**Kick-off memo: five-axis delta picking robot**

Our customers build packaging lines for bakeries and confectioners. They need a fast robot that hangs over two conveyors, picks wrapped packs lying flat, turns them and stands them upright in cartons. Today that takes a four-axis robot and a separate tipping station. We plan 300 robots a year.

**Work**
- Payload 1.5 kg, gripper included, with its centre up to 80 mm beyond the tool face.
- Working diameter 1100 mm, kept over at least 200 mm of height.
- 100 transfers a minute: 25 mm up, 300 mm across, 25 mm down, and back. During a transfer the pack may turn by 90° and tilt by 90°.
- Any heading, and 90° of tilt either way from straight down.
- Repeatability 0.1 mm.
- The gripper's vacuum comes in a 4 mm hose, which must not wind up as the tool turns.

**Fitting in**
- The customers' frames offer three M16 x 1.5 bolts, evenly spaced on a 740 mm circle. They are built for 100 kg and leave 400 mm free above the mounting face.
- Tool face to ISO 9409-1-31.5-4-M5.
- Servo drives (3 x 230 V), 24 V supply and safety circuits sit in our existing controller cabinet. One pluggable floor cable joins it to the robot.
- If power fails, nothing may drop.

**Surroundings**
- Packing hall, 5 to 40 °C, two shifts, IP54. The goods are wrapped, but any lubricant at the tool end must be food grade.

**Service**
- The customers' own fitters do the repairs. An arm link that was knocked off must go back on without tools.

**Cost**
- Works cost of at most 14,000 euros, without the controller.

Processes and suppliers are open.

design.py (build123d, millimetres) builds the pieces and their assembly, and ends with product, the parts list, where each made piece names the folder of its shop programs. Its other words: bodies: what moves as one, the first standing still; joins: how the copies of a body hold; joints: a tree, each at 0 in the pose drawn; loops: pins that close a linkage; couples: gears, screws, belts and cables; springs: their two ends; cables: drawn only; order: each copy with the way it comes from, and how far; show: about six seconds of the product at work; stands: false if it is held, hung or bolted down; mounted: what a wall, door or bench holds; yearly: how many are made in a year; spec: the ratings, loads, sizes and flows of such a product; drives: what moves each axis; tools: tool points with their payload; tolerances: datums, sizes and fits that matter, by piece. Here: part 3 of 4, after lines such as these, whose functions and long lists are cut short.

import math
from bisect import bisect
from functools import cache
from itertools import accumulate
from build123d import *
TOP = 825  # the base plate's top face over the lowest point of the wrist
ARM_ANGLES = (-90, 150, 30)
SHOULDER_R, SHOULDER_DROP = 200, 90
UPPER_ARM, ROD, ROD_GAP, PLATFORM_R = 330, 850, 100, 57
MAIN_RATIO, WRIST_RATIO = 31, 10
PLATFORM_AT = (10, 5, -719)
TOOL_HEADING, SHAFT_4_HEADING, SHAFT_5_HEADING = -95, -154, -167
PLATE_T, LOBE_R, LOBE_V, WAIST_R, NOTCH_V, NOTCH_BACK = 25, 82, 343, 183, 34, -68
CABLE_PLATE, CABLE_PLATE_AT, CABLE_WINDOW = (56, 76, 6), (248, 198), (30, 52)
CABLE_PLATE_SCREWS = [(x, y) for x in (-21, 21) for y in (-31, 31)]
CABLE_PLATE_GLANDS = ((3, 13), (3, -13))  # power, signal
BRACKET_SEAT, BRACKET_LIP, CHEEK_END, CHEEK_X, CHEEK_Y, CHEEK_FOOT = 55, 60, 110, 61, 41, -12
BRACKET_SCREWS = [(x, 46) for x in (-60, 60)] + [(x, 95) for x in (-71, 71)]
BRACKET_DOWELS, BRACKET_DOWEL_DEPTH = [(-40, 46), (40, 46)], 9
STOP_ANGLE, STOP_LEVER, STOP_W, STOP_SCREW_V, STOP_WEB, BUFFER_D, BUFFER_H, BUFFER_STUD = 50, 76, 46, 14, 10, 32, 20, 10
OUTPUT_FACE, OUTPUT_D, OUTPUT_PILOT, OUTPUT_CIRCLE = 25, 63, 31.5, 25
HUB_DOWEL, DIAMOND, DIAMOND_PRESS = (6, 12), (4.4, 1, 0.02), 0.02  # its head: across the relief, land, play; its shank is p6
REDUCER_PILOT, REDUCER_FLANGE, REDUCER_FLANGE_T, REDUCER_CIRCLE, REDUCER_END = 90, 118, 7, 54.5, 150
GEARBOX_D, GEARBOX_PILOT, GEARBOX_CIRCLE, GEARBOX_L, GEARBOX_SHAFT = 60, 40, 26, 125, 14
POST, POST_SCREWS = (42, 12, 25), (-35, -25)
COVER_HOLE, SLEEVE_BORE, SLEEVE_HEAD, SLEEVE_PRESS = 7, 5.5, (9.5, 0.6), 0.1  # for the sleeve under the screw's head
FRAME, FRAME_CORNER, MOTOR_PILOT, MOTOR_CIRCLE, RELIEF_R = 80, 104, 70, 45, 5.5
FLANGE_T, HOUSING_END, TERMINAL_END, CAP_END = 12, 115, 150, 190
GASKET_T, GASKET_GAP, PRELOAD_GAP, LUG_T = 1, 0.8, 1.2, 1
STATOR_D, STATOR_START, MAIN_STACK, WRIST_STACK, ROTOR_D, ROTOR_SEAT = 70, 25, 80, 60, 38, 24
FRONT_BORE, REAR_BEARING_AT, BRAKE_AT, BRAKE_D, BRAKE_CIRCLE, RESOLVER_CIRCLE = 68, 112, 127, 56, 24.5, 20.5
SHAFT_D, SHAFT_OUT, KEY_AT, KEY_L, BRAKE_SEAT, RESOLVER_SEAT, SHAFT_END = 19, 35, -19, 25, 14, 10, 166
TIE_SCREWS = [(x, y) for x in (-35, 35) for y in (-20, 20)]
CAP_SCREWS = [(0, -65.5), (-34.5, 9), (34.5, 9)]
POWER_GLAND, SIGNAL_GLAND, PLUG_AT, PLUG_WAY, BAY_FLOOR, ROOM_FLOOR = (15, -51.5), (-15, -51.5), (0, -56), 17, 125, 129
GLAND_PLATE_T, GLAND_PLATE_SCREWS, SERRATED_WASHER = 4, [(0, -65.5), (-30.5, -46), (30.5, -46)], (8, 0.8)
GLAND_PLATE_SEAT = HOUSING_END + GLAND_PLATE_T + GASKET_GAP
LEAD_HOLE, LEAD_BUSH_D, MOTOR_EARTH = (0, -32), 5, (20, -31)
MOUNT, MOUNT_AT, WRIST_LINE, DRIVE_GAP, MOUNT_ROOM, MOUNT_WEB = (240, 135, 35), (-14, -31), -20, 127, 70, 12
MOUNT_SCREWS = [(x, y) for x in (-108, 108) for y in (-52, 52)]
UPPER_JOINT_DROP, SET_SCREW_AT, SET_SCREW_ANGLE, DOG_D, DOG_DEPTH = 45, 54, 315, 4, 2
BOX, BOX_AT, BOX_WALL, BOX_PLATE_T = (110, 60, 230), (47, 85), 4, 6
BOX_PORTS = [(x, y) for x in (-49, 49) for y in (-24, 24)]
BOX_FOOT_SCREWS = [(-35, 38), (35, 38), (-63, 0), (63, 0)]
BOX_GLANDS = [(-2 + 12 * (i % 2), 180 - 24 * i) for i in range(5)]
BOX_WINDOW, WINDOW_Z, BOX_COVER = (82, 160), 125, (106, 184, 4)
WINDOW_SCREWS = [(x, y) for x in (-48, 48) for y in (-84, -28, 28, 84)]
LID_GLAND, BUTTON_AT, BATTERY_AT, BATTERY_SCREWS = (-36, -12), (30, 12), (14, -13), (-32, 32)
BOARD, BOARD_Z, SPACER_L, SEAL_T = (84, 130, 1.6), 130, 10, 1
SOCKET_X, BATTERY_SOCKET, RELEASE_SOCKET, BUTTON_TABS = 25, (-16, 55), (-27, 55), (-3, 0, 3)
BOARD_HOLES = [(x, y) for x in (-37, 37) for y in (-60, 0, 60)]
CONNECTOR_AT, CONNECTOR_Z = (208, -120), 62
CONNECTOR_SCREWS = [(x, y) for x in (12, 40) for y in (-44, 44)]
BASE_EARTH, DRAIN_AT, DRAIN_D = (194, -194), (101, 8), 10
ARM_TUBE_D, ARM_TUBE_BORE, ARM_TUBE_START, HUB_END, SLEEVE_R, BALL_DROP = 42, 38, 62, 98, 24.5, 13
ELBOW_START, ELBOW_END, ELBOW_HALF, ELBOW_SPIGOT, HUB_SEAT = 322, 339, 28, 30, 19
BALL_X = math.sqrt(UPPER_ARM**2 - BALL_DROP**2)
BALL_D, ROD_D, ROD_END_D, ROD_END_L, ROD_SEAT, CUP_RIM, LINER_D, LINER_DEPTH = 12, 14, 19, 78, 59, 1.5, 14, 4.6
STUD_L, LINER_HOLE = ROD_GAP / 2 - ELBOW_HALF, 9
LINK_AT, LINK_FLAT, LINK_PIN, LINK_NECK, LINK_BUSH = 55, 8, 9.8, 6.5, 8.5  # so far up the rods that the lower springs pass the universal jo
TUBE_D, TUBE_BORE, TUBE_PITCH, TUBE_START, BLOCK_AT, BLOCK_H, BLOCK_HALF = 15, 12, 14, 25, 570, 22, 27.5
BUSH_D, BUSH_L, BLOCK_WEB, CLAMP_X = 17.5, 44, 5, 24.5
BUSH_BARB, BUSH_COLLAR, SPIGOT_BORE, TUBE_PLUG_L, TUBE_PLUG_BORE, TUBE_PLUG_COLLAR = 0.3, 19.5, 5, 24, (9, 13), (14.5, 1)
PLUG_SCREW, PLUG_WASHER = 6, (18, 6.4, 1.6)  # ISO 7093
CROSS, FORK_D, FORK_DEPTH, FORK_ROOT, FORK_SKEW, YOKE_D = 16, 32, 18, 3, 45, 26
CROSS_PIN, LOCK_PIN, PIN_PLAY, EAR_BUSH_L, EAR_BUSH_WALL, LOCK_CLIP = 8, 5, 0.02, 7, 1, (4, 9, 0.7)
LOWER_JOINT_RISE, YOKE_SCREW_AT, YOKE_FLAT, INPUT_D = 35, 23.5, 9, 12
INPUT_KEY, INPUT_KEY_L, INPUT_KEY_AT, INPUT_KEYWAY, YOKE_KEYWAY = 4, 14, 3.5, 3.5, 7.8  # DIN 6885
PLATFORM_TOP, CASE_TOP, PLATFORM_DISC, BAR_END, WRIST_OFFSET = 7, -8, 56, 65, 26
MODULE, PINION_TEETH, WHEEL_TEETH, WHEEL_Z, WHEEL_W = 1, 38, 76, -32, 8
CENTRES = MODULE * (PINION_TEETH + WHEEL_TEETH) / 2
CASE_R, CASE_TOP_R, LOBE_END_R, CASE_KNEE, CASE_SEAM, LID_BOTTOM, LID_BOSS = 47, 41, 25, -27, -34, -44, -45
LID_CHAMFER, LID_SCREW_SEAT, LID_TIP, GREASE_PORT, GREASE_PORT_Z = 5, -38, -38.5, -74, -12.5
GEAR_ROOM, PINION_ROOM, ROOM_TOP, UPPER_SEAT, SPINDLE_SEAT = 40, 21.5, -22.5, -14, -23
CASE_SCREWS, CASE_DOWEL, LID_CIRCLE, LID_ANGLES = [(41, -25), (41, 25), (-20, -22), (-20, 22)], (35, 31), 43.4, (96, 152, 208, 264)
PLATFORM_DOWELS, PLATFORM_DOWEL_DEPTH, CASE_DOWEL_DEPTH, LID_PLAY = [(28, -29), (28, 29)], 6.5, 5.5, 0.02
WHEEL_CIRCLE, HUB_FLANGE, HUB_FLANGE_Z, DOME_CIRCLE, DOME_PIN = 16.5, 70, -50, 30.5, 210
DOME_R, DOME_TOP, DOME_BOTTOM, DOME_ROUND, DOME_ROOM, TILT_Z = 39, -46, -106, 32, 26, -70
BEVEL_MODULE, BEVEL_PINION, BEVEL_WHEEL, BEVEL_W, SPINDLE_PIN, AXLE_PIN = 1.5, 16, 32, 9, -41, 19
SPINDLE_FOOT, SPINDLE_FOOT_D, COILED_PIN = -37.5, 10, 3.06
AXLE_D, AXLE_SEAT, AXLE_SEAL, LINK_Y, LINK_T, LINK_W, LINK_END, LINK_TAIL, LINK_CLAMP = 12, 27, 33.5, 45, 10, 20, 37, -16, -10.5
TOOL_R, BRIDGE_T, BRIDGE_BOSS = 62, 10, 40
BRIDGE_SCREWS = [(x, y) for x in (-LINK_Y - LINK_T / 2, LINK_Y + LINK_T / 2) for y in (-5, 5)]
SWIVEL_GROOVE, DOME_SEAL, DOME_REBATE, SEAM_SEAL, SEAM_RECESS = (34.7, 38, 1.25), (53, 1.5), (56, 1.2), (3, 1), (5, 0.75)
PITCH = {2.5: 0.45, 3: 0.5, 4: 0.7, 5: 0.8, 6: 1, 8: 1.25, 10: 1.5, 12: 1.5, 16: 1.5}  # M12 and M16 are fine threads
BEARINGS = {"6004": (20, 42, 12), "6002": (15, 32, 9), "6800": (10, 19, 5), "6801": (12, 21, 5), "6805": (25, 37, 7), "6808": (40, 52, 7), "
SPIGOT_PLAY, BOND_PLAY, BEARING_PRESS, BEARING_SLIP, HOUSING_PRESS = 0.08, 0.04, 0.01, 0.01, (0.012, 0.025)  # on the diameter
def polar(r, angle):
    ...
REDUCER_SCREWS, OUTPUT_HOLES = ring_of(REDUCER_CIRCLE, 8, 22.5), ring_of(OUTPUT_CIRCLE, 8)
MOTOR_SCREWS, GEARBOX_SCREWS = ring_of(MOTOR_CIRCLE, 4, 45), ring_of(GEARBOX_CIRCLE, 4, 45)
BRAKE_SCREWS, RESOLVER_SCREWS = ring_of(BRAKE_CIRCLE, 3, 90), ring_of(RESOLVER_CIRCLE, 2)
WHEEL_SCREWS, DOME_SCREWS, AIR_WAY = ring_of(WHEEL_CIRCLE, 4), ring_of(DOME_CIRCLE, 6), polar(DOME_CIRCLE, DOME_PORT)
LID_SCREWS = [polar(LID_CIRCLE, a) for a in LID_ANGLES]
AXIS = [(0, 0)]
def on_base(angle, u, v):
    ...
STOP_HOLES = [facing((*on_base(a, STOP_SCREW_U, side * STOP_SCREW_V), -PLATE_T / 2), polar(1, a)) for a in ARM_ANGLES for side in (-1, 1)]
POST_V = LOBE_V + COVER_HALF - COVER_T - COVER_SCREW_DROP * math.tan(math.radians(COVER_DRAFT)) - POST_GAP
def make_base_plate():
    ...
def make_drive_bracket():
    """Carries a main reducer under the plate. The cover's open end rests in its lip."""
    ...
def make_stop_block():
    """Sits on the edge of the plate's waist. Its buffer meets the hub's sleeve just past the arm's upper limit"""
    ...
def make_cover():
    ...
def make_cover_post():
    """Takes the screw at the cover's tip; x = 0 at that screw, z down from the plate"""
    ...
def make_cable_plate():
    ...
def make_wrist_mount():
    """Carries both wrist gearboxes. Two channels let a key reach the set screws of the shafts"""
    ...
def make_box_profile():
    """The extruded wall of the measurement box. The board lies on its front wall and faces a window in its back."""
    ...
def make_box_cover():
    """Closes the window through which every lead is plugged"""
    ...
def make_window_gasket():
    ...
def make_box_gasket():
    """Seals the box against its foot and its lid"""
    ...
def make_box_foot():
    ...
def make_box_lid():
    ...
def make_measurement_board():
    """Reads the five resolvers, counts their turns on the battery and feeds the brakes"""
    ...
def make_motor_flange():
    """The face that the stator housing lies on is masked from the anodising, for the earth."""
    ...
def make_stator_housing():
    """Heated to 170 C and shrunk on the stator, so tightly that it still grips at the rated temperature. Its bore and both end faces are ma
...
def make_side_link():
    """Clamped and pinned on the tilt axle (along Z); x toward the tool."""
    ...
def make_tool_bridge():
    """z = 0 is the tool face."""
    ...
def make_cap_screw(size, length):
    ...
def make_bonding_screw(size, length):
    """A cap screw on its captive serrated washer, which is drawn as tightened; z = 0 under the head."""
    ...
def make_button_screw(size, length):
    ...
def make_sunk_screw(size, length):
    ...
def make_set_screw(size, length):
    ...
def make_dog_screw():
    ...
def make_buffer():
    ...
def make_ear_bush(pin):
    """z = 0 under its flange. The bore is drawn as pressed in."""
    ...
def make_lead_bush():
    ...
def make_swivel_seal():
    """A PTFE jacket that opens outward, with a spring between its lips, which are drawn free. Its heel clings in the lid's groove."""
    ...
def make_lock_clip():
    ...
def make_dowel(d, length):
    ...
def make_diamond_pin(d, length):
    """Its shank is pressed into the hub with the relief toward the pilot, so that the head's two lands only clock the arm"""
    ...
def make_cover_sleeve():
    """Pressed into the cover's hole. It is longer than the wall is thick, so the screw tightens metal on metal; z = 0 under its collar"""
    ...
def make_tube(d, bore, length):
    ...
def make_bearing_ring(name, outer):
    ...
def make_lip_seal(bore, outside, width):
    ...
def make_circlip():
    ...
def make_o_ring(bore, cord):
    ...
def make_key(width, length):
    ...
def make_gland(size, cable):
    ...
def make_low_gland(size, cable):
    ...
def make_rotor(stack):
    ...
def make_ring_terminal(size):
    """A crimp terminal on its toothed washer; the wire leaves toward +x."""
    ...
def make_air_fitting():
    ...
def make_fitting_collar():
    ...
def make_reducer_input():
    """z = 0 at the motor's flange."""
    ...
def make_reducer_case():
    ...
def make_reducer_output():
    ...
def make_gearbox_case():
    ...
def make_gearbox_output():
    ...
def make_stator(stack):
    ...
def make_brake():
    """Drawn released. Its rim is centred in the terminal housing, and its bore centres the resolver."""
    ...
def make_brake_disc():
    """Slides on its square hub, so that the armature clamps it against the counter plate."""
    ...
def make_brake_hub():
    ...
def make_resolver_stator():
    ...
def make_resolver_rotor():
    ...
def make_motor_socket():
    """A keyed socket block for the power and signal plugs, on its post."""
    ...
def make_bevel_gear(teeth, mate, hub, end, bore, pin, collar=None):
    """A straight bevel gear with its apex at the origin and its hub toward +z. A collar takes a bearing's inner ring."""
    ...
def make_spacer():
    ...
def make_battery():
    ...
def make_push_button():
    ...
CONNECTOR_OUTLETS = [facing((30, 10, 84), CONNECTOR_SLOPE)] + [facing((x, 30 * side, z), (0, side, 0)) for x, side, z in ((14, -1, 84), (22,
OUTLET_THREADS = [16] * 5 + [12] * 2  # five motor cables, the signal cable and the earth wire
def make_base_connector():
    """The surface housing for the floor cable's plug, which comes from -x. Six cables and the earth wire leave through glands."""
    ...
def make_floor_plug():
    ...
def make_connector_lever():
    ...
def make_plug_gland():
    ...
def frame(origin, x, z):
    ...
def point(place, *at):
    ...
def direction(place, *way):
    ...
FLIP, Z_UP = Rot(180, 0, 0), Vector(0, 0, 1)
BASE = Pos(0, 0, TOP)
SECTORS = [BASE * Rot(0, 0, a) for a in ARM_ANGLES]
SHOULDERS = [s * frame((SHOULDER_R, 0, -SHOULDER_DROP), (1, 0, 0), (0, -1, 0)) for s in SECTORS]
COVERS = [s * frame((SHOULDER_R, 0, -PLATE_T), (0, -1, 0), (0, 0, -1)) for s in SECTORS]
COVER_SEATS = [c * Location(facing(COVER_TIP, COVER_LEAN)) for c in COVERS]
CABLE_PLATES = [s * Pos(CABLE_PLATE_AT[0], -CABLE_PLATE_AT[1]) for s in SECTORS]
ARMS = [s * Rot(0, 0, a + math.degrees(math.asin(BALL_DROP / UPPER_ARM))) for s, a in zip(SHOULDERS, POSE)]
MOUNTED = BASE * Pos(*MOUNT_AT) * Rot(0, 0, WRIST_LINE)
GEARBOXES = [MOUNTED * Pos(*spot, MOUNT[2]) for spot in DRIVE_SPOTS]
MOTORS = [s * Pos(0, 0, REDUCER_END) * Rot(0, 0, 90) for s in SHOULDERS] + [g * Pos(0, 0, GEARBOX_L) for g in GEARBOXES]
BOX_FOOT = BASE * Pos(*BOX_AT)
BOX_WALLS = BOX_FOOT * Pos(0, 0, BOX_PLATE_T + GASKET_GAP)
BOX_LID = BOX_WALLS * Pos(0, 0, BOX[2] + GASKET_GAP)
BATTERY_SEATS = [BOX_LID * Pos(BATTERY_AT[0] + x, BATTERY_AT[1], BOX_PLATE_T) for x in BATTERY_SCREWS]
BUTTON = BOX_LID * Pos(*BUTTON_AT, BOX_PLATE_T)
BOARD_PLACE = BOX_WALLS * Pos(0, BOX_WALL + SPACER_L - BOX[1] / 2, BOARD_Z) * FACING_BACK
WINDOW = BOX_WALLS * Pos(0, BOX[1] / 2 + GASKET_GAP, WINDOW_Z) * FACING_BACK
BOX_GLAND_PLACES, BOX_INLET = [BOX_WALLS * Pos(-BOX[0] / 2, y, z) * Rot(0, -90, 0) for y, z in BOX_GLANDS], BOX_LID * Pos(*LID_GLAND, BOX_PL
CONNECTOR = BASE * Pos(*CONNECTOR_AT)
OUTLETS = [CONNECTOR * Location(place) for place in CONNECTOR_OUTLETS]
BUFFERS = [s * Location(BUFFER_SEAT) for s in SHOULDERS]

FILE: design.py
MOTOR_EARTHS, PLATE_EARTH = [m * Pos(*MOTOR_EARTH, ROOM_FLOOR) * Rot(0, 0, -135) for m in MOTORS], BASE * Pos(*BASE_EARTH)

PLATFORM = BASE * Pos(*PLATFORM_AT)

WRIST = PLATFORM * Rot(0, 0, WRIST_LINE) * Pos(-WRIST_OFFSET, 0)
HEAD = WRIST * Rot(0, 0, TOOL_HEADING - WRIST_LINE)
TILT = HEAD * Pos(0, 0, TILT_Z) * Rot(-90, 0, 0)
BRIDGE = TILT * frame((TOOL_R, 0, 0), (0, 0, 1), (-1, 0, 0))
SIDE_LINKS = [TILT * Pos(0, 0, side * (LINK_Y + LINK_T / 2)) * FLIP for side in (1, -1)]
AXLE_ENDS = [TILT, TILT * FLIP]
pinion_step = 360 / PINION_TEETH
pinion_mesh = 180 + pinion_step / 2 - (TOOL_HEADING - WRIST_LINE) * WHEEL_TEETH / PINION_TEETH
PINION = WRIST * Pos(CENTRES, 0) * Rot(0, 0, pinion_mesh + pinion_step * round((SHAFT_4_HEADING - 90 - WRIST_LINE - pinion_mesh) / pinion_step))
bevel_step = 360 / BEVEL_PINION
SPINDLE = HEAD * Rot(0, 0, bevel_step * (round((SHAFT_5_HEADING - 90 - TOOL_HEADING) / bevel_step - 0.5) + 0.5))

# Each rod from its elbow to the platform, with x toward the other rod of its pair
SIDES = (1, -1)
ELBOW_BALLS = [point(a, BALL_X, -BALL_DROP, side * ROD_GAP / 2) for a in ARMS for side in SIDES]
PLATFORM_BALLS = [point(PLATFORM, *on_base(a, PLATFORM_R, side * ROD_GAP / 2)) for a in ARM_ANGLES for side in SIDES]
INWARD = [direction(s, 0, 0, -side) for s in SHOULDERS for side in SIDES]
RODS = [frame(a, x - (b - a) * (x.dot(b - a) / ROD**2), b - a) for a, b, x in zip(ELBOW_BALLS, PLATFORM_BALLS, INWARD)]
ROD_ENDS = [r * end for r in RODS for end in (Pos(), Pos(0, 0, ROD) * FLIP)]
BALL_STUDS = [frame(ball, Z_UP, x) for a, b, x in zip(ELBOW_BALLS, PLATFORM_BALLS, INWARD) for ball in (a, b)]
BUSHES = [e * Pos(0, 0, LINK_AT) * Rot(side * 90, 0, 0) * Pos(0, 0, LINK_FLAT) for e in ROD_ENDS for side in SIDES]
STIRRUPS = [frame(point(r, 0, 0, at), x, direction(r, 0, 0, -1) + x * x.dot(direction(r, 0, 0, 1))) for r, x in zip(RODS, INWARD) for at in (LINK_AT, ROD - LINK_AT)]
LINKS = [STIRRUPS[4 * k + end] for k in range(3) for end in (0, 1)]


def telescope(gearbox, wrist_input):
    """The places of a shaft's six links, from the wrist upward: yoke, cross, lower half, upper half, cross, yoke."""
    low, high = point(wrist_input, 0, 0, LOWER_JOINT_RISE), point(gearbox, 0, 0, -MOUNT[2] - UPPER_JOINT_DROP)
    along, low_pins = (high - low).normalized(), direction(wrist_input, 1, 0, 0)
    ears = along.cross(low_pins).normalized()
    high_pins = Z_UP.cross(ears).normalized()
    return [frame(low, low_pins, -Z_UP), frame(low, low_pins, low_pins.cross(ears)), frame(low, ears, along), frame(high, ears, -along), frame(high, high_pins, high_pins.cross(ears)), frame(high, high_pins, Z_UP)]


SHAFTS = [telescope(GEARBOXES[0], PINION), telescope(GEARBOXES[1], SPINDLE)]
WRIST_YOKES, DRIVE_YOKES = [s[0] for s in SHAFTS], [s[5] for s in SHAFTS]
CROSSES, HALVES = [s[i] for s in SHAFTS for i in (1, 4)], [s[i] for s in SHAFTS for i in (2, 3)]
STEEL_FORKS = [s[i] for s in SHAFTS for i in (0, 5)]
LOCK_PINS = [c * Rot(-90, 0, 0) for c in CROSSES]
BLOCKS = [h * Rot(0, 0, FORK_SKEW) * Pos(0, 0, BLOCK_AT) for h in HALVES]
OUTPUTS = [y * Pos(0, 0, UPPER_JOINT_DROP + MOUNT[2]) * Rot(0, 0, 90) for y in DRIVE_YOKES]
PLUG_FACE = BLOCK_AT + BLOCK_H / 2
TUBE_L = PLUG_FACE - TUBE_PLUG_COLLAR[1] - TUBE_START
YOKE_SCREWS = [y * Pos(0, 0, YOKE_SCREW_AT) * Rot(side * 90, 0, 0) * Pos(0, 0, YOKE_FLAT) for y, side in ((WRIST_YOKES[0], 1), (WRIST_YOKES[1], 1), (WRIST_YOKES[1], -1))]
BEARINGS_6801 = [WRIST * Pos(CENTRES, 0, UPPER_SEAT - 5), HEAD * Pos(0, 0, SPINDLE_SEAT), *(end * Pos(0, 0, AXLE_SEAT) for end in AXLE_ENDS)]
FOOT_BEARING, SPINDLE_BEARING = WRIST * Pos(CENTRES, 0, CASE_SEAM - 5), HEAD * Pos(0, 0, SPINDLE_FOOT - 7)
AIR_PLUG = WRIST * Location(CASE_AIR_MOUTH) * Pos(0, 0, 7 - AIR_PLUG_THREAD)
GREASE_PLUG = WRIST * Location(GREASE_INLET) * Pos(0, 0, -0.2)
FITTINGS = [WRIST * Location(CASE_INLET), HEAD * Location(DOME_OUTLET)]


def spread(places, spots, z, turn=Pos()):
    return [place * Pos(*spot, z) * turn for place in places for spot in spots]


def in_ears(forks):
    return [fork * Rot(0, side * 90, 0) * Pos(0, 0, EAR_FACE) for fork in forks for side in SIDES]


def copies(shape, places):
    return [place * shape for place in places]


if __name__ == "__main__":
    assembly = Compound(children=[
        BASE * make_base_plate(),  # Base plate-1
        *copies(make_drive_bracket(), SHOULDERS),  # Drive bracket
        *copies(make_cap_screw(10, 40), spread(SECTORS, [(SHOULDER_R + x, -v) for x, v in BRACKET_SCREWS], 0)),  # Bracket screw
        *copies(make_dowel(6, 20), spread(SECTORS, [(SHOULDER_R + x, -v) for x, v in BRACKET_DOWELS], -PLATE_T - 8)),  # Bracket dowel
        *copies(make_stop_block(), SHOULDERS),  # Stop block
        *copies(make_cap_screw(8, 25), [BASE * Location(hole.offset(STOP_WEB)) for hole in STOP_HOLES]),  # Stop screw
        *copies(make_buffer(), BUFFERS),  # Stop buffer
        *copies(make_reducer_case(), [m * Pos(0, 0, -REDUCER_END) for m in MOTORS[:3]]),  # Reducer case
        *copies(make_reducer_output(), ARMS),  # Reducer output
        *copies(make_reducer_input(), MOTORS[:3]),  # Reducer input
        *copies(make_cap_screw(5, 16), spread(SHOULDERS, REDUCER_SCREWS, BRACKET_SEAT + REDUCER_FLANGE_T)),  # Reducer screw
        *copies(make_cover(), COVERS),  # Cover
        *copies(make_cover_post(), [c * Pos(POST_V, 0) for c in COVERS]),  # Cover post
        *copies(make_sunk_screw(4, 35), spread(SECTORS, [(SHOULDER_R, -POST_V - x) for x in POST_SCREWS], -0.05)),  # Post screw
        *copies(make_cover_sleeve(), COVER_SEATS),  # Cover sleeve
        *copies(make_button_screw(5, 12), spread(COVER_SEATS, AXIS, SLEEVE_HEAD[1])),  # Cover screw
        *copies(make_cable_plate(), CABLE_PLATES),  # Cable plate
        *copies(make_button_screw(5, 16), spread(CABLE_PLATES, CABLE_PLATE_SCREWS, CABLE_PLATE[2])),  # Cable plate screw
        *copies(make_low_gland(16, 9), spread(CABLE_PLATES, CABLE_PLATE_GLANDS[:1], CABLE_PLATE[2])),  # Plate power gland
        *copies(make_low_gland(12, 6.5), spread(CABLE_PLATES, CABLE_PLATE_GLANDS[1:], CABLE_PLATE[2])),  # Plate signal gland
        MOUNTED * make_wrist_mount(),  # Wrist mount-1
        *copies(make_cap_screw(8, 50), spread([MOUNTED], MOUNT_SCREWS, MOUNT[2])),  # Mount screw
        *copies(make_gearbox_case(), GEARBOXES),  # Gearbox case
        *copies(make_gearbox_output(), OUTPUTS),  # Gearbox output
        *copies(make_reducer_input(), MOTORS[3:]),  # Gearbox input
        *copies(make_cap_screw(5, 20), spread(GEARBOXES, GEARBOX_SCREWS, -MOUNT_WEB, FLIP)),  # Gearbox screw
        *copies(make_key(5, 18), spread(OUTPUTS, [(GEARBOX_SHAFT / 2 - 3, 0)], -29)),  # Gearbox key
        *copies(make_o_ring(MOTOR_PILOT, 2), spread(MOTORS, AXIS, -0.8)),  # Motor O-ring
        *copies(make_motor_flange(), MOTORS),  # Motor flange
        *copies(make_cap_screw(5, 20), spread(MOTORS, MOTOR_SCREWS, FLANGE_T)),  # Motor screw
        *copies(make_stator_housing(), MOTORS),  # Stator housing
        *copies(make_stator(MAIN_STACK), MOTORS[:3]),  # Main stator
        *copies(make_stator(WRIST_STACK), MOTORS[3:]),  # Wrist stator
        *copies(make_motor_shaft(), MOTORS),  # Motor shaft
        *copies(make_key(6, KEY_L), spread(MOTORS, [(SHAFT_D / 2 - 3.5, 0)], KEY_AT)),  # Motor key
        *copies(make_rotor(MAIN_STACK), spread(MOTORS[:3], AXIS, STATOR_START)),  # Main rotor
        *copies(make_rotor(WRIST_STACK), spread(MOTORS[3:], AXIS, STATOR_START)),  # Wrist rotor
        *copies(make_bearing_ring("6004", True), spread(MOTORS, AXIS, FLANGE_T - 10)),  # Front bearing outer
        *copies(make_bearing_ring("6004", False), spread(MOTORS, AXIS, FLANGE_T - 10)),  # Front bearing inner
        *copies(make_bearing_ring("6002", True), spread(MOTORS, AXIS, REAR_BEARING_AT)),  # Rear bearing outer
        *copies(make_bearing_ring("6002", False), spread(MOTORS, AXIS, REAR_BEARING_AT)),  # Rear bearing inner
        *copies(make_tube(BEARINGS["6002"][1], 27, PRELOAD_GAP), spread(MOTORS, AXIS, REAR_BEARING_AT + BEARINGS["6002"][2])),  # Preload washer
        *copies(make_terminal_housing(), MOTORS),  # Terminal housing
        *copies(make_cap_screw(4, 140), spread(MOTORS, TIE_SCREWS, TERMINAL_END - 4.5)),  # Tie screw
        *copies(make_brake(), MOTORS),  # Brake
        *copies(make_brake_disc(), MOTORS),  # Brake disc
        *copies(make_brake_hub(), MOTORS),  # Brake hub
        *copies(make_cap_screw(3, 25), spread(MOTORS, BRAKE_SCREWS, TERMINAL_END - 4)),  # Brake screw
        *copies(make_resolver_stator(), MOTORS),  # Resolver stator
        *copies(make_resolver_rotor(), MOTORS),  # Resolver rotor
        *copies(make_cap_screw(3, 8), spread(MOTORS, RESOLVER_SCREWS, TERMINAL_END + 2.5)),  # Resolver screw
        *copies(make_motor_socket(), MOTORS),  # Motor socket
        *copies(make_lead_bush(), spread(MOTORS, [LEAD_HOLE], 0)),  # Lead bush
        *copies(make_sunk_screw(3, 12), spread(MOTORS, [PLUG_AT], GLAND_PLATE_SEAT + 0.05, FLIP)),  # Socket screw
        *copies(make_gland_gasket(), spread(MOTORS, AXIS, GLAND_PLATE_SEAT - (GASKET_T + GASKET_GAP) / 2)),  # Gland gasket
        *copies(make_gland_plate(), spread(MOTORS, AXIS, HOUSING_END)),  # Gland plate
        *copies(make_bonding_screw(4, 12), spread(MOTORS, GLAND_PLATE_SCREWS, HOUSING_END - SERRATED_WASHER[1], FLIP)),  # Gland plate screw
        *copies(make_ring_terminal(4), MOTOR_EARTHS),  # Motor earth terminal
        *copies(make_cap_screw(4, 6), spread(MOTOR_EARTHS, AXIS, LUG_T)),  # Motor earth screw
        *copies(make_gland(16, 9), spread(MOTORS, [POWER_GLAND], HOUSING_END, FLIP)),  # Motor power gland
        *copies(make_gland(12, 6.5), spread(MOTORS, [SIGNAL_GLAND], HOUSING_END, FLIP)),  # Motor signal gland
        *copies(make_cap_gasket(), spread(MOTORS, AXIS, TERMINAL_END - (GASKET_T - GASKET_GAP) / 2)),  # Cap gasket
        *copies(make_motor_cap(), MOTORS),  # Motor cap
        *copies(make_cap_screw(4, 50), spread(MOTORS, CAP_SCREWS, CAP_END)),  # Cap screw
        BOX_FOOT * make_box_foot(),  # Box foot-1
        BOX_WALLS * make_box_profile(),  # Box profile-1
        *copies(make_box_gasket(), spread([BOX_WALLS, BOX_LID], AXIS, -(GASKET_T + GASKET_GAP) / 2)),  # Box gasket
        BOX_LID * make_box_lid(),  # Box lid-1
        *copies(make_sunk_screw(4, 16), spread([BOX_FOOT], BOX_PORTS, 0.05, FLIP) + spread([BOX_LID], BOX_PORTS, BOX_PLATE_T - 0.05)),  # Box screw
        *copies(make_cap_screw(5, 16), spread([BOX_FOOT], BOX_FOOT_SCREWS, BOX_PLATE_T)),  # Foot screw
        *copies(make_gland(12, 6.5), BOX_GLAND_PLACES),  # Box gland
        BOX_INLET * make_gland(12, 6.5),  # Lid gland-1
        WINDOW * Pos(0, 0, -(GASKET_T + GASKET_GAP) / 2) * make_window_gasket(),  # Window gasket-1
        WINDOW * make_box_cover(),  # Box cover-1
        *copies(make_button_screw(4, 10), spread([WINDOW], WINDOW_SCREWS, BOX_COVER[2])),  # Window screw
        BOARD_PLACE * make_measurement_board(),  # Measurement board-1
        *copies(make_spacer(), spread([BOARD_PLACE], BOARD_HOLES, -SPACER_L)),  # Board spacer
        *copies(make_button_screw(3, 6), spread([BOARD_PLACE], BOARD_HOLES, BOARD[2])),  # Board screw
        *copies(make_tube(6, 3, SEAL_T), spread([BOARD_PLACE], BOARD_HOLES, -SPACER_L - BOX_WALL, FLIP) + BATTERY_SEATS),  # Sealing washer
        *copies(make_button_screw(3, 10), spread([BOARD_PLACE], BOARD_HOLES, -SPACER_L - BOX_WALL - SEAL_T, FLIP)),  # Spacer screw
        BOX_LID * Pos(*BATTERY_AT) * make_battery(),  # Battery-1
        *copies(make_button_screw(3, 12), spread(BATTERY_SEATS, AXIS, SEAL_T)),  # Battery screw
        BUTTON * make_push_button(),  # Brake release button-1
        CONNECTOR * make_base_connector(),  # Base connector-1
        *copies(make_cap_screw(5, 16), spread([CONNECTOR], CONNECTOR_SCREWS, 6)),  # Connector screw
        *copies(make_low_gland(16, 9), OUTLETS[:5]),  # Outlet power gland
        OUTLETS[5] * make_low_gland(12, 6.5),  # Outlet signal gland-1
        OUTLETS[6] * make_low_gland(12, 4),  # Outlet earth gland-1
        CONNECTOR * make_connector_lever(),  # Connector lever-1
        CONNECTOR * make_floor_plug(),  # Floor plug-1
        CONNECTOR * Pos(-76, 0, CONNECTOR_Z) * Rot(0, -90, 0) * Rot(0, 0, 90) * make_plug_gland(),  # Plug gland-1
        PLATE_EARTH * make_ring_terminal(5),  # Base earth terminal-1
        PLATE_EARTH * Pos(0, 0, LUG_T) * make_cap_screw(5, 25),  # Base earth screw-1
        *copies(make_arm_hub(), ARMS),  # Arm hub
        *copies(make_cap_screw(6, 16), spread(ARMS, OUTPUT_HOLES[1:], HUB_SEAT, FLIP)),  # Hub screw
        *copies(make_diamond_pin(*HUB_DOWEL), spread(ARMS, OUTPUT_HOLES[:1], OUTPUT_FACE - 6)),  # Hub dowel
        *copies(make_tube(ARM_TUBE_D, ARM_TUBE_BORE, ELBOW_START - ARM_TUBE_START), [a * Pos(ARM_TUBE_START, 0) * Rot(0, 90, 0) for a in ARMS]),  # Arm tube
        *copies(make_elbow(), [a * Pos(ELBOW_START, 0) * Rot(0, 90, 0) for a in ARMS]),  # Elbow
        *copies(make_ball_stud(), BALL_STUDS),  # Ball stud
        *copies(make_tube(ROD_D, ROD_D - 2, ROD - 2 * ROD_SEAT), spread(RODS, AXIS, ROD_SEAT)),  # Rod tube
        *copies(make_rod_end(), ROD_ENDS),  # Rod end
        *copies(make_cup_liner(), [e * Rot(0, 90, 0) for e in ROD_ENDS]),  # Cup liner
        *copies(make_spring_bush(), BUSHES),  # Spring bush
        *copies(make_button_screw(4, 16), spread(BUSHES, AXIS, LINK_BUSH)),  # Bush screw
        *copies(make_stirrup(), STIRRUPS),  # Stirrup
        *copies(make_rod_spring(), [link * Pos(HOOK_X, 0, STIRRUP_APEX.Z) * Rot(0, 90, 0) for link in LINKS]),  # Rod spring
        *copies(make_drive_yoke(), DRIVE_YOKES),  # Drive yoke
        *copies(make_dog_screw(), [y * Rot(0, 0, SET_SCREW_ANGLE) * Pos(GEARBOX_SHAFT / 2 - DOG_DEPTH, 0, SET_SCREW_AT) * Rot(0, 90, 0) for y in DRIVE_YOKES]),  # Yoke set screw
        *copies(make_cross_block(), CROSSES),  # Cross block
        *copies(make_cross_pin(), [c * Rot(0, 90, 0) for c in CROSSES]),  # Cross pin
        *copies(make_lock_pin(), LOCK_PINS),  # Lock pin
        *copies(make_lock_clip(), spread(LOCK_PINS, AXIS, -PIN_END - LOCK_CLIP[2] - 0.05)),  # Lock clip
        *copies(make_ear_bush(CROSS_PIN), in_ears(STEEL_FORKS)),  # Cross pin bush
        *copies(make_ear_bush(LOCK_PIN), in_ears(HALVES)),  # Lock pin bush
        *copies(make_tube_yoke(), HALVES),  # Tube yoke
        *copies(make_tube(TUBE_D, TUBE_BORE, TUBE_L), spread(HALVES, YOKE_TUBES, TUBE_START)),  # Shaft tube
        *copies(make_tube_plug(), spread(HALVES, YOKE_TUBES, TUBE_START + TUBE_L)),  # Tube plug
        *copies(make_tube(*PLUG_WASHER), spread(HALVES, YOKE_TUBES, PLUG_FACE)),  # Plug washer
        *copies(make_button_screw(PLUG_SCREW, 12), spread(HALVES, YOKE_TUBES, PLUG_FACE + PLUG_WASHER[2])),  # Plug screw
        *copies(make_guide_block(), BLOCKS),  # Guide block
        *copies(make_guide_bush(), spread(BLOCKS, [(0, -TUBE_PITCH), (0, TUBE_PITCH)], 0)),  # Guide bush
        *copies(make_cap_screw(3, 10), [b * Rot(0, 0, a) * Pos(CLAMP_X, -BLOCK_WEB) * Rot(90, 0, 0) for b in BLOCKS for a in (0, 180)]),  # Block screw
        *copies(make_wrist_yoke(), WRIST_YOKES),  # Wrist yoke
        *copies(make_key(INPUT_KEY, INPUT_KEY_L), spread([PINION, SPINDLE], [(INPUT_KEYWAY, 0)], INPUT_KEY_AT)),  # Input key
        YOKE_SCREWS[0] * make_button_screw(4, 16),  # Shaft 4 screw-1
        *copies(make_button_screw(4, 8), spread(YOKE_SCREWS[1:], AXIS, 0.8)),  # Shaft 5 screw
        *copies(make_tube(9, 4.3, 0.8), YOKE_SCREWS[1:]),  # Shaft 5 washer
        PLATFORM * make_platform(),  # Platform-1
        *copies(make_dowel(4, 12), spread([WRIST], PLATFORM_DOWELS, CASE_TOP - 6)),  # Platform dowel
        WRIST * make_gear_case(),  # Gear case-1
        *copies(make_cap_screw(4, 16), spread([WRIST], CASE_SCREWS, PLATFORM_TOP - 8)),  # Case screw
        WRIST * make_case_lid(),  # Case lid-1
        *copies(make_cap_screw(4, 12), spread([WRIST], CASE_SCREWS[:2], LID_SCREW_SEAT, FLIP)),  # Lid screw
        *copies(make_cap_screw(2.5, 10), spread([WRIST], LID_SCREWS, LID_SCREW_SEAT, FLIP)),  # Lid rim screw
        WRIST * Pos(*CASE_DOWEL, CASE_SEAM - 5) * make_dowel(3, 10),  # Lid dowel-1
        *copies(make_lip_seal(12, 22, 4), spread([WRIST], INPUTS, CASE_TOP - 4) + spread(AXLE_ENDS, AXIS, AXLE_SEAL)),  # Shaft seal
        WRIST * Pos(0, 0, LID_BOSS + 4) * FLIP * make_lip_seal(42, 50, 4),  # Hub seal-1
        WRIST * make_swivel_seal(),  # Swivel seal-1
        WRIST * Pos(*AIR_DROP, CASE_SEAM - SEAM_RECESS[1] / 2) * make_o_ring(*SEAM_SEAL),  # Seam seal-1
        HEAD * Pos(0, 0, HUB_FLANGE_Z - DOME_REBATE[1] / 2) * make_o_ring(*DOME_SEAL),  # Dome seal-1
        AIR_PLUG * make_set_screw(3, 6),  # Air plug-1
        GREASE_PLUG * make_set_screw(5, 5),  # Grease plug-1
        *copies(make_air_fitting(), FITTINGS),  # Air fitting
        *copies(make_fitting_collar(), FITTINGS),  # Fitting collar
        PINION * make_pinion_shaft(),  # Pinion shaft-1
        HEAD * make_spur_wheel(),  # Spur wheel-1
        *copies(make_cap_screw(3, 12), spread([HEAD], WHEEL_SCREWS, WHEEL_Z + 3)),  # Wheel screw
        HEAD * Pos(*polar(WHEEL_CIRCLE, 225), CASE_SEAM - 5) * make_dowel(COILED_PIN, 10),  # Wheel pin-1
        HEAD * make_rotor_hub(),  # Rotor hub-1
        WRIST * Pos(0, 0, UPPER_SEAT - 7) * make_bearing_ring("6805", True),  # Upper hub bearing outer-1
        WRIST * Pos(0, 0, UPPER_SEAT - 7) * make_bearing_ring("6805", False),  # Upper hub bearing inner-1
        WRIST * Pos(0, 0, CASE_SEAM - 7) * make_bearing_ring("6808", True),  # Lower hub bearing outer-1
        WRIST * Pos(0, 0, CASE_SEAM - 7) * make_bearing_ring("6808", False),  # Lower hub bearing inner-1
        *copies(make_bearing_ring("6801", True), BEARINGS_6801),  # Wrist bearing outer
        *copies(make_bearing_ring("6801", False), BEARINGS_6801),  # Wrist bearing inner
        FOOT_BEARING * make_bearing_ring("6800", True),  # Foot bearing outer-1
        FOOT_BEARING * make_bearing_ring("6800", False),  # Foot bearing inner-1
        SPINDLE_BEARING * make_bearing_ring("6902", True),  # Spindle bearing outer-1
        SPINDLE_BEARING * make_bearing_ring("6902", False),  # Spindle bearing inner-1
        SPINDLE * make_spindle(),  # Spindle-1

        SPINDLE * Pos(0, 0, TILT_Z) * make_bevel_gear(BEVEL_PINION, BEVEL_WHEEL, 15 + BEARING_PRESS, SPINDLE_FOOT - TILT_Z, SPINDLE_FOOT_D + 0.02, SPINDLE_PIN - TILT_Z, SPINDLE_FOOT - 7 - TILT_Z),  # Bevel pinion-1
        SPINDLE * Pos(0, 7, SPINDLE_PIN) * Rot(90, 0, 0) * make_dowel(COILED_PIN, 14),  # Pinion pin-1
        *copies(make_circlip(), [SPINDLE * Pos(0, 0, SPINDLE_SEAT + 5), *spread(AXLE_ENDS, AXIS, AXLE_SEAT + 5)]),  # Circlip
        HEAD * make_wrist_dome(),  # Wrist dome-1
        *copies(make_sunk_screw(3, 10), spread([HEAD], DOME_SCREWS, HUB_FLANGE_Z + 3.95)),  # Dome screw
        HEAD * Pos(*polar(DOME_CIRCLE, DOME_PIN), HUB_FLANGE_Z - 6) * make_dowel(COILED_PIN, 10),  # Dome pin-1
        TILT * make_tilt_axle(),  # Tilt axle-1
        TILT * make_bevel_gear(BEVEL_WHEEL, BEVEL_PINION, 20, AXLE_PIN + 4, AXLE_D, AXLE_PIN),  # Bevel wheel-1
        *copies(make_dowel(COILED_PIN, 20), [p * Pos(0, 10) * Rot(90, 0, 0) for p in (TILT * Pos(0, 0, AXLE_PIN), *SIDE_LINKS)]),  # Axle pin
        *copies(make_side_link(), SIDE_LINKS),  # Side link
        *copies(make_cap_screw(3, 16), [link * Pos(LINK_CLAMP, 3 - LINK_W / 2) * Rot(90, 0, 0) for link in SIDE_LINKS]),  # Link screw
        BRIDGE * make_tool_bridge(),  # Tool bridge-1
        *copies(make_cap_screw(4, 16), spread([BRIDGE], BRIDGE_SCREWS, TOOL_R - LINK_END - 7, FLIP)),  # Bridge screw
    ])


def of(name, *numbers):
    return [f"{name}-{n}" for n in numbers]


def each(name, count, index=0):
    """The copies of one set, where every set has count of them."""
    return of(name, *range(index * count + 1, (index + 1) * count + 1))


def xyz(v):
    return [round(c, 4) for c in v]


def made(name, material, finish=None):
    return {name: {"folder": name.lower().replace(" ", "_"), "material": material, **({"finish": finish} if finish else {})}}


def bought(name, what, finish=None, **more):
    return {name: {"bought": what, **({"finish": finish} if finish else {}), **more}}


def threads(size, spots, start, end, male=False):
    return [{"male": male, "d": size, "pitch": PITCH.get(size, 1.5), "from": [*xyz(p), start], "to": [*xyz(p), end]} for p in spots]


def thread_in(plane, size, depth):
    return {"male": False, "d": size, "pitch": PITCH[size], "from": xyz(plane.origin), "to": xyz(plane.origin - plane.z_dir * depth)}


def hinge(name, on, moves, place, axis=(0, 0, 1), **more):
    return {"name": name, "type": "hinge", "on": on, "moves": moves, "at": xyz(place.position), "axis": xyz(direction(place, *axis)), **more}


def put(names, place=BASE, way=(0, 0, 1), travel=60):
    return {"put": names if isinstance(names, list) else [names], "from": xyz(direction(place, *way)), "travel": travel}


def cable(d, *marks):
    """A cable through its marks: (point, heading) where it is held, a point where it hangs free, or (x, y, z) over the base's top face."""
    held = {i: m for i, m in enumerate(marks) if isinstance(m, tuple) and len(m) == 2}
    spots = [held[i][0] if i in held else m if isinstance(m, Vector) else point(BASE, *m) for i, m in enumerate(marks)]
    ways = [held[i][1] if i in held else (p - spots[i - 1]).normalized() + (spots[i + 1] - p).normalized() for i, p in enumerate(spots)]
    return {"d": d, "finish": "black rubber", "through": [["frame", xyz(p), xyz(w.normalized())] for p, w in zip(spots, ways)]}


def straight(place, start, end):
    return [(point(place, 0, 0, z), direction(place, 0, 0, end - start)) for z in (start, end)]


def motor_cable(m, signal, *marks):
    """Down through the lobe's gland to a main motor, or up from the plate to a wrist motor."""
    inlet = MOTORS[m] * Pos(*(SIGNAL_GLAND if signal else POWER_GLAND), HOUSING_END)
    if m < 3:
        gland, low = CABLE_PLATES[m] * Pos(*CABLE_PLATE_GLANDS[signal]), inlet.position.Z - TOP
        drop = [(9, 2, low + 34), (6, -7, low + 9)] if signal else [(0, 0, low + 45), (0, -14, low + 13)]
        marks += (*straight(gland, 15, -6), *(point(gland, *p) for p in drop))
    return cable(6.5 if signal else 9, *marks, *straight(inlet, -23 if signal else -26, TERMINAL_END + 6 - HOUSING_END))


def outlet(i):
    return straight(OUTLETS[i], -8, 10)


def box_outlet(i):
    """The jacket ends inside the gland, which takes the screen. The crimped contacts pass the gland bare and are clicked into their plug at the window."""
    socket = point(BOARD_PLACE, SOCKET_X, BOX_GLANDS[i][1] - BOARD_Z, BOARD[2] + 8)
    return (socket, point(BOX_GLAND_PLACES[i], 0, 0, -16) - socket), *straight(BOX_GLAND_PLACES[i], -7, 23)


def lead(start, socket, pin, *points):
    """A wire from a terminal under the box's lid to one pin of a socket on the board."""
    return cable(1.5, (start, -Z_UP), *(point(BOARD_PLACE, *p) for p in points), *straight(BOARD_PLACE * Pos(socket[0] + 2.5 * pin, socket[1], BOARD[2]), 10, 6))


def pigtail(m, d, way, first, *points):
    """A lead inside a motor, from its part to the back of the socket block."""
    spots = [point(MOTORS[m], *p) for p in points]
    return cable(d, (point(MOTORS[m], *first), direction(MOTORS[m], *way)), *spots[:-1], (spots[-1], direction(MOTORS[m], 0, -1, 0)))


ALU, STRONG_ALU, ACETAL = "aluminium 6061-T6", "aluminium 7075-T6", "acetal (POM)"
STAINLESS = "stainless steel 420"  # bar that is sold hardened and tempered to 800 MPa, yield 600 MPa
SPRING_STEEL = "stainless steel 304"
BLACK, SILVER, WHITE, WHITE_PAINT, CARBON = "#232327 anodised aluminium", "aluminium", "#f2f2f5 plastic", "#f2f2f5 paint", "#1b1b1e plastic"
REDUCER, GEARBOX = "planetary reducer 31:1, flange output 118, 143 Nm rated, 250 Nm peak", "planetary gearbox 10:1, frame 60, 40 Nm"
MAIN_MOTOR, WRIST_MOTOR = "frameless servo motor 70 x 80, 230 V 1000 W 3.2 Nm", "frameless servo motor 70 x 60, 230 V 750 W 2.4 Nm"
BRAKE, RESOLVER = "spring-applied brake 56, 24 V 10 W 4 Nm", "frameless resolver size 15, 7 V 0.2 W, ratio 0.286"
CONNECTOR_KIND = "heavy-duty modular connector size 10B, 20 poles 500 V 16 A, 12 signal poles and earth"
DOWN = (0, 0, -1)

PIECES = (
    made("Base plate", ALU, BLACK) | made("Drive bracket", ALU, BLACK) | made("Cover", "ABS", WHITE) | made("Cover post", ALU, SILVER) | made("Cable plate", ALU, "#55565a anodised aluminium")
    | made("Wrist mount", ALU, BLACK) | made("Motor flange", ALU, SILVER) | made("Stator housing", "aluminium 6063-T6", SILVER) | made("Motor shaft", "alloy steel 42CrMo4", "steel")
    | made("Terminal housing", ALU, SILVER) | made("Cap gasket", "rubber NBR", "black rubber") | made("Motor cap", ALU, SILVER) | made("Box foot", ALU, SILVER)
    | made("Box profile", "aluminium 6063-T6", SILVER) | made("Box lid", ALU, BLACK) | made("Measurement board", "FR4") | made("Arm hub", STRONG_ALU, BLACK) | made("Elbow", ALU, BLACK)
    | made("Ball stud", STAINLESS, "stainless steel") | made("Rod end", ALU, BLACK) | made("Cup liner", ACETAL, "#d8d2b8 plastic") | made("Spring bush", ACETAL, "#e4e4e6 plastic")
    | made("Stirrup", SPRING_STEEL, "stainless steel") | made("Rod spring", SPRING_STEEL, "stainless steel") | made("Drive yoke", STAINLESS, "stainless steel")
    | made("Cross block", STAINLESS, "stainless steel") | made("Tube yoke", STRONG_ALU, SILVER) | made("Guide block", ALU, "#3a3a40 anodised aluminium") | made("Guide bush", ACETAL, "#c9c9cd plastic")
    | made("Wrist yoke", STAINLESS, "stainless steel") | made("Platform", ALU, BLACK) | made("Gear case", ALU, WHITE_PAINT) | made("Case lid", ALU, WHITE_PAINT)
    | made("Pinion shaft", STAINLESS, "stainless steel") | made("Spur wheel", STAINLESS, "stainless steel") | made("Rotor hub", STRONG_ALU, SILVER) | made("Spindle", STAINLESS, "stainless steel")
    | made("Wrist dome", ALU, WHITE_PAINT) | made("Tilt axle", STAINLESS, "blackened steel") | made("Side link", ALU, BLACK) | made("Tool bridge", ALU, BLACK)
    | made("Box gasket", "rubber NBR", "black rubber") | made("Stop block", ALU, BLACK) | made("Tube plug", ALU, BLACK) | made("Gland plate", ALU, SILVER) | made("Gland gasket", "rubber NBR", "black rubber")
    | made("Box cover", ALU, SILVER) | made("Window gasket", "rubber NBR", "black rubber") | made("Cross pin", STAINLESS, "stainless steel") | made("Lock pin", STAINLESS, "stainless steel")
    | bought("Reducer case", REDUCER, "steel", grams=3000, threads=threads(5, MOTOR_SCREWS, REDUCER_END, REDUCER_END - 12))
    | bought("Reducer output", REDUCER, "blackened steel", grams=1700, threads=threads(6, OUTPUT_HOLES[1:], OUTPUT_FACE, OUTPUT_FACE + 13))
    | bought("Reducer input", REDUCER, "steel", grams=300)
    | bought("Gearbox case", GEARBOX, SILVER, grams=1400, threads=threads(5, MOTOR_SCREWS, GEARBOX_L, GEARBOX_L - 12) + threads(5, GEARBOX_SCREWS, 0, 11))
    | bought("Gearbox output", GEARBOX, "steel", grams=500) | bought("Gearbox input", GEARBOX, "steel", grams=300)
    | bought("Main stator", MAIN_MOTOR, "copper", grams=1750) | bought("Main rotor", MAIN_MOTOR, "blackened steel", grams=410)
    | bought("Wrist stator", WRIST_MOTOR, "copper", grams=1350) | bought("Wrist rotor", WRIST_MOTOR, "blackened steel", grams=310)
    | bought("Brake", BRAKE, "blackened steel", grams=310, threads=threads(3, RESOLVER_SCREWS, TERMINAL_END, TERMINAL_END - 8)) | bought("Brake disc", BRAKE, "steel", grams=22) | bought("Brake hub", BRAKE, "steel", grams=18)
    | bought("Resolver stator", RESOLVER, "copper", grams=70) | bought("Resolver rotor", RESOLVER, "steel", grams=25)
    | bought("Motor socket", "keyed socket block, 4 poles 400 V 20 A and 12 poles 24 V 2 A", "#e8e4d4 plastic", grams=15, threads=threads(3, [PLUG_AT], BAY_FLOOR, BAY_FLOOR + 10))
    | bought("Motor key", "parallel key DIN 6885 A 6x6x25", "steel", grams=7) | bought("Gearbox key", "parallel key DIN 6885 A 5x5x18", "steel", grams=3)
    | bought("Stop buffer", "polyurethane buffer 32 x 20, 90 Shore A, stud M8 x 10", "black rubber", material="TPU", grams=28, threads=threads(8, AXIS, 0, -BUFFER_STUD, True))
    | bought("Lead bush", "insulating shoulder bush 5 x 3.2, 16 long", "#e8e4d4 plastic", material="PA6", grams=0.3)
    | bought("Yoke set screw", "set screw with dog point ISO 4028 M6x8", "stainless steel", grams=1.1, threads=threads(6, AXIS, 8, 3.5, True))
    | bought("Cross pin bush", "self-lubricating flanged bush 8x10x7, food grade", "#3b3b3d plastic", material="acetal (POM)", grams=0.4)
    | bought("Lock pin bush", "self-lubricating flanged bush 5x7x7, food grade", "#3b3b3d plastic", material="acetal (POM)", grams=0.3)
    | bought("Lock clip", "DIN6799 4", "stainless steel", flexible=True)
    | bought("Swivel seal", "spring-energised PTFE rotary face seal for a gland 69.4 x 76 x 2.25", "#6b6f72 plastic", material="PTFE", grams=2.5, flexible=True)
    | bought("Preload washer", "split wave spring that clings in a bore of 32, 0.35 thick, free height 2.3, 60 N at 1.2", "blackened steel", grams=0.6)
    | bought("Motor earth terminal", "crimp ring terminal M4 for 1.5 mm2, with toothed washer", "brass", grams=1)
    | bought("Base earth terminal", "crimp ring terminal M5 for 2.5 mm2, with toothed washer", "brass", grams=1.5)
    | bought("Input key", "parallel key DIN 6885 A 4x4x14", "steel", grams=1.6)
    | bought("Wheel pin", "coiled spring pin ISO 8750 3x10", "steel", grams=0.4) | bought("Pinion pin", "coiled spring pin ISO 8750 3x14", "steel", grams=0.6) | bought("Axle pin", "coiled spring pin ISO 8750 3x20", "steel", grams=0.9)
    | bought("Dome pin", "coiled spring pin ISO 8750 3x10", "steel", grams=0.4)
    | bought("Arm tube", "carbon fibre tube 42 x 38, 260 long", CARBON, material="carbon fibre", grams=101)
    | bought("Rod tube", "carbon fibre tube 14 x 12, 732 long", CARBON, material="carbon fibre", grams=46)
    | bought("Shaft tube", "ground carbon fibre tube 15 x 12, 555 long", "#2b2b30 plastic", material="carbon fibre", grams=55)
    | bought("Bevel pinion", "stock bevel gear, module 1.5, 16 teeth, case-hardened", "steel", grams=22) | bought("Bevel wheel", "stock bevel gear, module 1.5, 32 teeth, case-hardened", "steel", grams=72)
    | bought("Shaft seal", "shaft seal 12x22x4", "black rubber", material="rubber NBR", grams=2) | bought("Hub seal", "shaft seal 42x50x4", "black rubber", material="rubber NBR", grams=4)
    | bought("Circlip", "circlip DIN 471 12x1", "blackened steel", grams=0.5, flexible=True)
    | bought("Air fitting", "push-in fitting M5 for 4 mm tube", "chrome", grams=3, threads=threads(5, AXIS, 0, -4, True)) | bought("Fitting collar", "push-in fitting M5 for 4 mm tube", "#1f7fd6 plastic", grams=0.3)
    | bought("Board spacer", "hexagon spacer M3 x 10, tapped through", "brass", grams=1.6, threads=threads(3, AXIS, 0, SPACER_L))
    | bought("Sealing washer", "bonded seal M3, steel with an NBR lip", "steel", grams=0.2)
    | bought("Battery", "primary lithium battery pack 3.6 V 2.4 Ah with fuse and diode protection", "#3a5fa8 plastic", grams=35, threads=threads(3, [(x, 0) for x in BATTERY_SCREWS], 0, -7))
    | bought("Brake release button", "changeover push button M12, 24 V 3 A", "black plastic", grams=8, threads=threads(12, AXIS, 0, -8, True))
    | bought("Tie screw", "motor tie bolt M4 x 140, hexagon socket", "stainless steel", grams=14, threads=threads(4, AXIS, -120, -140, True))
    | bought("Base connector", CONNECTOR_KIND, "#8f9296 paint", grams=620, threads=[thread_in(place, size, 4) for place, size in zip(CONNECTOR_OUTLETS, OUTLET_THREADS)]) | bought("Connector lever", CONNECTOR_KIND, "#8b9150 plastic", grams=70)
    | bought("Floor plug", CONNECTOR_KIND, "#1e1e20 paint", grams=380, threads=[{"male": False, "d": 40, "pitch": 1.5, "from": [-76, 0, CONNECTOR_Z], "to": [-64, 0, CONNECTOR_Z]}])
    | bought("Plug gland", "brass cable gland M40", "brass", grams=190, threads=threads(40, AXIS, 0, -9, True))
    | bought("Box gland", "GLAND M12", "chrome") | bought("Lid gland", "GLAND M12", "black plastic") | bought("Motor signal gland", "GLAND M12", "chrome")
    | bought("Motor power gland", "brass EMC cable gland M16 for 9 mm cable, with a contact spring for the screen", "chrome", grams=28, threads=threads(16, AXIS, 0, -8, True))
    | bought("Outlet power gland", "low brass EMC cable gland M16 for 9 mm cable, with a contact spring for the screen", "#1e1e20 chrome", grams=18, threads=threads(16, AXIS, 0, -8, True))
    | bought("Gland plate screw", "socket cap screw M4 x 12 with captive serrated washer", "stainless steel", grams=2.2, threads=threads(4, AXIS, -2, -12, True))
    | bought("Plug washer", "large washer ISO 7093 M6", "stainless steel", grams=2.8)
    | bought("Hub dowel", "diamond locating pin 6 x 12, shank p6", "stainless steel", grams=2)
    | bought("Cover sleeve", "headed compression limiter sleeve for M5, for a hole of 7, 3.4 long", "stainless steel", grams=0.6)
    | bought("Cover screw", "button head screw ISO 7380 M5 x 12 with nylon patch", "stainless steel", grams=2.4, threads=threads(5, AXIS, 0, -12, True))
)
for name, (size, d) in {"Plate power": (16, 9), "Plate signal": (12, 6.5), "Outlet signal": (12, 6.5), "Outlet earth": (12, 4)}.items():
    PIECES |= bought(name + " gland", f"low cable gland M{size} for {d} mm cable", "#d9d8cc plastic" if "Plate" in name else "black plastic", grams=size / 4, threads=threads(size, AXIS, 0, -8, True))
for name, size in {"Front bearing": "6004", "Rear bearing": "6002", "Upper hub bearing": "6805", "Wrist bearing": "6801", "Foot bearing": "6800", "Spindle bearing": "6902"}.items():
    PIECES |= bought(name + " outer", "BEARING " + size) | bought(name + " inner", "BEARING " + size)
for name, (bore, cord) in {"Motor O-ring": (MOTOR_PILOT, 2), "Dome seal": DOME_SEAL, "Seam seal": SEAM_SEAL}.items():
    PIECES |= bought(name, f"ORING {bore}x{cord}", "black rubber", material="rubber NBR")
# Screws with a nylon patch go in dry, as do the earth screws and the gland plates' screws, which have a toothed washer on a bare spot.
# All other screws, ball studs and buffers take medium thread locker.
# Inner bearing rings that aren't pressed take retaining compound.
# The wrist's ball bearings are ordered with food-grade grease.
for name, size in {"Reducer screw": "ISO4762 M5x16", "Hub screw": "ISO4762 M6x16"}.items():  # class 12.9, zinc flake
    PIECES |= bought(name, size, "zinc steel")
PIECES |= bought("Lower hub bearing outer", "ball bearing 6808-2RS 40x52x7", "steel", grams=20) | bought("Lower hub bearing inner", "ball bearing 6808-2RS 40x52x7", "steel", grams=13)
for name, size in {
    "Bracket screw": "ISO4762 M10x40", "Bracket dowel": "ISO2338 6x20", "Post screw": "ISO10642 M4x35", "Cable plate screw": "ISO7380 M5x16",
    "Mount screw": "ISO4762 M8x50", "Gearbox screw": "ISO4762 M5x20", "Motor screw": "ISO4762 M5x20", "Bush screw": "ISO7380 M4x16", "Brake screw": "ISO4762 M3x25", "Resolver screw": "ISO4762 M3x8",
    "Socket screw": "ISO10642 M3x12", "Cap screw": "ISO4762 M4x50", "Box screw": "ISO10642 M4x16", "Foot screw": "ISO4762 M5x16", "Board screw": "ISO7380 M3x6", "Spacer screw": "ISO7380 M3x10",
    "Battery screw": "ISO7380 M3x12", "Connector screw": "ISO4762 M5x16", "Lid dowel": "ISO2338 3x10", "Grease plug": "ISO4026 M5x5", "Air plug": "ISO4026 M3x6",
    "Block screw": "ISO4762 M3x10", "Plug screw": "ISO7380 M6x12", "Shaft 4 screw": "ISO7380 M4x16", "Shaft 5 screw": "ISO7380 M4x8", "Shaft 5 washer": "ISO7089 M4", "Case screw": "ISO4762 M4x16", "Lid screw": "ISO4762 M4x12",
    "Lid rim screw": "ISO4762 M2.5x10", "Wheel screw": "ISO4762 M3x12", "Platform dowel": "ISO2338 4x12", "Dome screw": "ISO10642 M3x10", "Stop screw": "ISO4762 M8x25",
    "Motor earth screw": "ISO4762 M4x6", "Base earth screw": "ISO4762 M5x25", "Link screw": "ISO4762 M3x16", "Bridge screw": "ISO4762 M4x16", "Window screw": "ISO7380 M4x10",
}.items():
    PIECES |= bought(name, size, "stainless steel")
PIECES["Ball stud"]["threads"] = threads(6, AXIS, STUD_L + 2.9, STUD_L + 11, True)
PIECES["Elbow"]["threads"] = [{"male": False, "d": 6, "pitch": 1, "from": [s * ELBOW_HALF, -BALL_DROP, BALL_X - ELBOW_START], "to": [s * (ELBOW_HALF - 14), -BALL_DROP, BALL_X - ELBOW_START]} for s in SIDES]
PIECES["Platform"]["threads"] = [{"male": False, "d": 6, "pitch": 1, "from": [*on_base(a, PLATFORM_R, s * ELBOW_HALF), 0], "to": [*on_base(a, PLATFORM_R, s * (ELBOW_HALF - 13)), 0]} for a in ARM_ANGLES for s in SIDES]
PIECES["Rod end"]["threads"] = [{"male": False, "d": 4, "pitch": 0.7, "from": [0, -LINK_FLAT, LINK_AT], "to": [0, LINK_FLAT, LINK_AT]}]

MOTOR_STEPS, GEAR_UNITS = [], []
BODIES, JOINS, JOINTS, LOOPS, COUPLES, SPRINGS, DRIVES, ORDER = {"frame": ["Base plate-1"]}, [], [], [], [], [], [], [{"put": ["Base plate-1"]}, put(each("Bracket dowel", 6), way=DOWN)]

# Motors, each built up on its reducer
for m, place in enumerate(MOTORS):
    n, kind, gear, k = m + 1, *(("Main", "Reducer", m + 1) if m < 3 else ("Wrist", "Gearbox", m - 2))
    shaft, stator, rotor, case, output, hub = f"Motor shaft-{n}", f"{kind} stator-{k}", f"{kind} rotor-{k}", f"{gear} case-{k}", f"{gear} output-{k}", f"{gear} input-{k}"
    front, rear = ([f"{end} bearing {ring}-{n}" for ring in ("outer", "inner")] for end in ("Front", "Rear"))
    BODIES[f"rotor {n}"] = [shaft, rotor, hub, front[1], rear[1], f"Motor key-{n}", f"Brake disc-{n}", f"Brake hub-{n}", f"Resolver rotor-{n}"]
    JOINTS.append(hinge(f"motor {n}", "frame", f"rotor {n}", place * Pos(0, 0, STATOR_START)))
    COUPLES.append({"follows": f"motor {n}", "drive": f"shoulder {n}" if m < 3 else f"shaft {n}", "ratio": MAIN_RATIO if m < 3 else WRIST_RATIO, "between": [hub, output], "unit": True})
    JOINS += [[stator, f"Stator housing-{n}", "press"], [rotor, shaft, "glue"], [front[1], shaft, "press"], [rear[1], shaft, "press"], [f"Preload washer-{n}", f"Terminal housing-{n}", "press"],
              [f"Resolver rotor-{n}", shaft, "glue"], [f"Brake hub-{n}", shaft, "glue"], [f"Lead bush-{n}", f"Terminal housing-{n}", "press"]]
    GEAR_UNITS.append(put([case, output, hub], place, travel=130))
    MOTOR_STEPS.append([
        put(f"Motor O-ring-{n}", place), put(f"Motor flange-{n}", place), put(each("Motor screw", 4, m), place),
        {"group": f"rotor {n}", "steps": [{"put": [shaft]}, put(rotor, place, travel=170), put(front, place, DOWN), put(rear, place, travel=80), put(f"Motor key-{n}", place, (1, 0, 0), 20)]},
        put(f"@rotor {n}", place), {"group": f"stator {n}", "steps": [{"put": [f"Stator housing-{n}"]}, put(stator, place, travel=120)]}, put(f"@stator {n}", place, travel=180),
        {"group": f"terminal {n}", "steps": [{"put": [f"Terminal housing-{n}"]}, *(put(f"{part}-{n}", place) for part in ("Lead bush", "Motor earth terminal", "Motor earth screw", "Motor socket")),
                                             *(put(f"{part}-{n}", place, DOWN) for part in ("Socket screw", "Gland gasket", "Gland plate")), put(each("Gland plate screw", 3, m), place, DOWN),
                                             *(put(f"{part}-{n}", place, DOWN) for part in ("Motor power gland", "Motor signal gland", "Preload washer"))]},
        put(f"@terminal {n}", place, travel=100), put(each("Tie screw", 4, m), place, travel=160), put([f"Brake-{n}", f"Brake disc-{n}", f"Brake hub-{n}"], place), put(each("Brake screw", 3, m), place),
        put([f"Resolver stator-{n}", f"Resolver rotor-{n}"], place), put(each("Resolver screw", 2, m), place), put(f"Cap gasket-{n}", place), put(f"Motor cap-{n}", place), put(each("Cap screw", 3, m), place)])
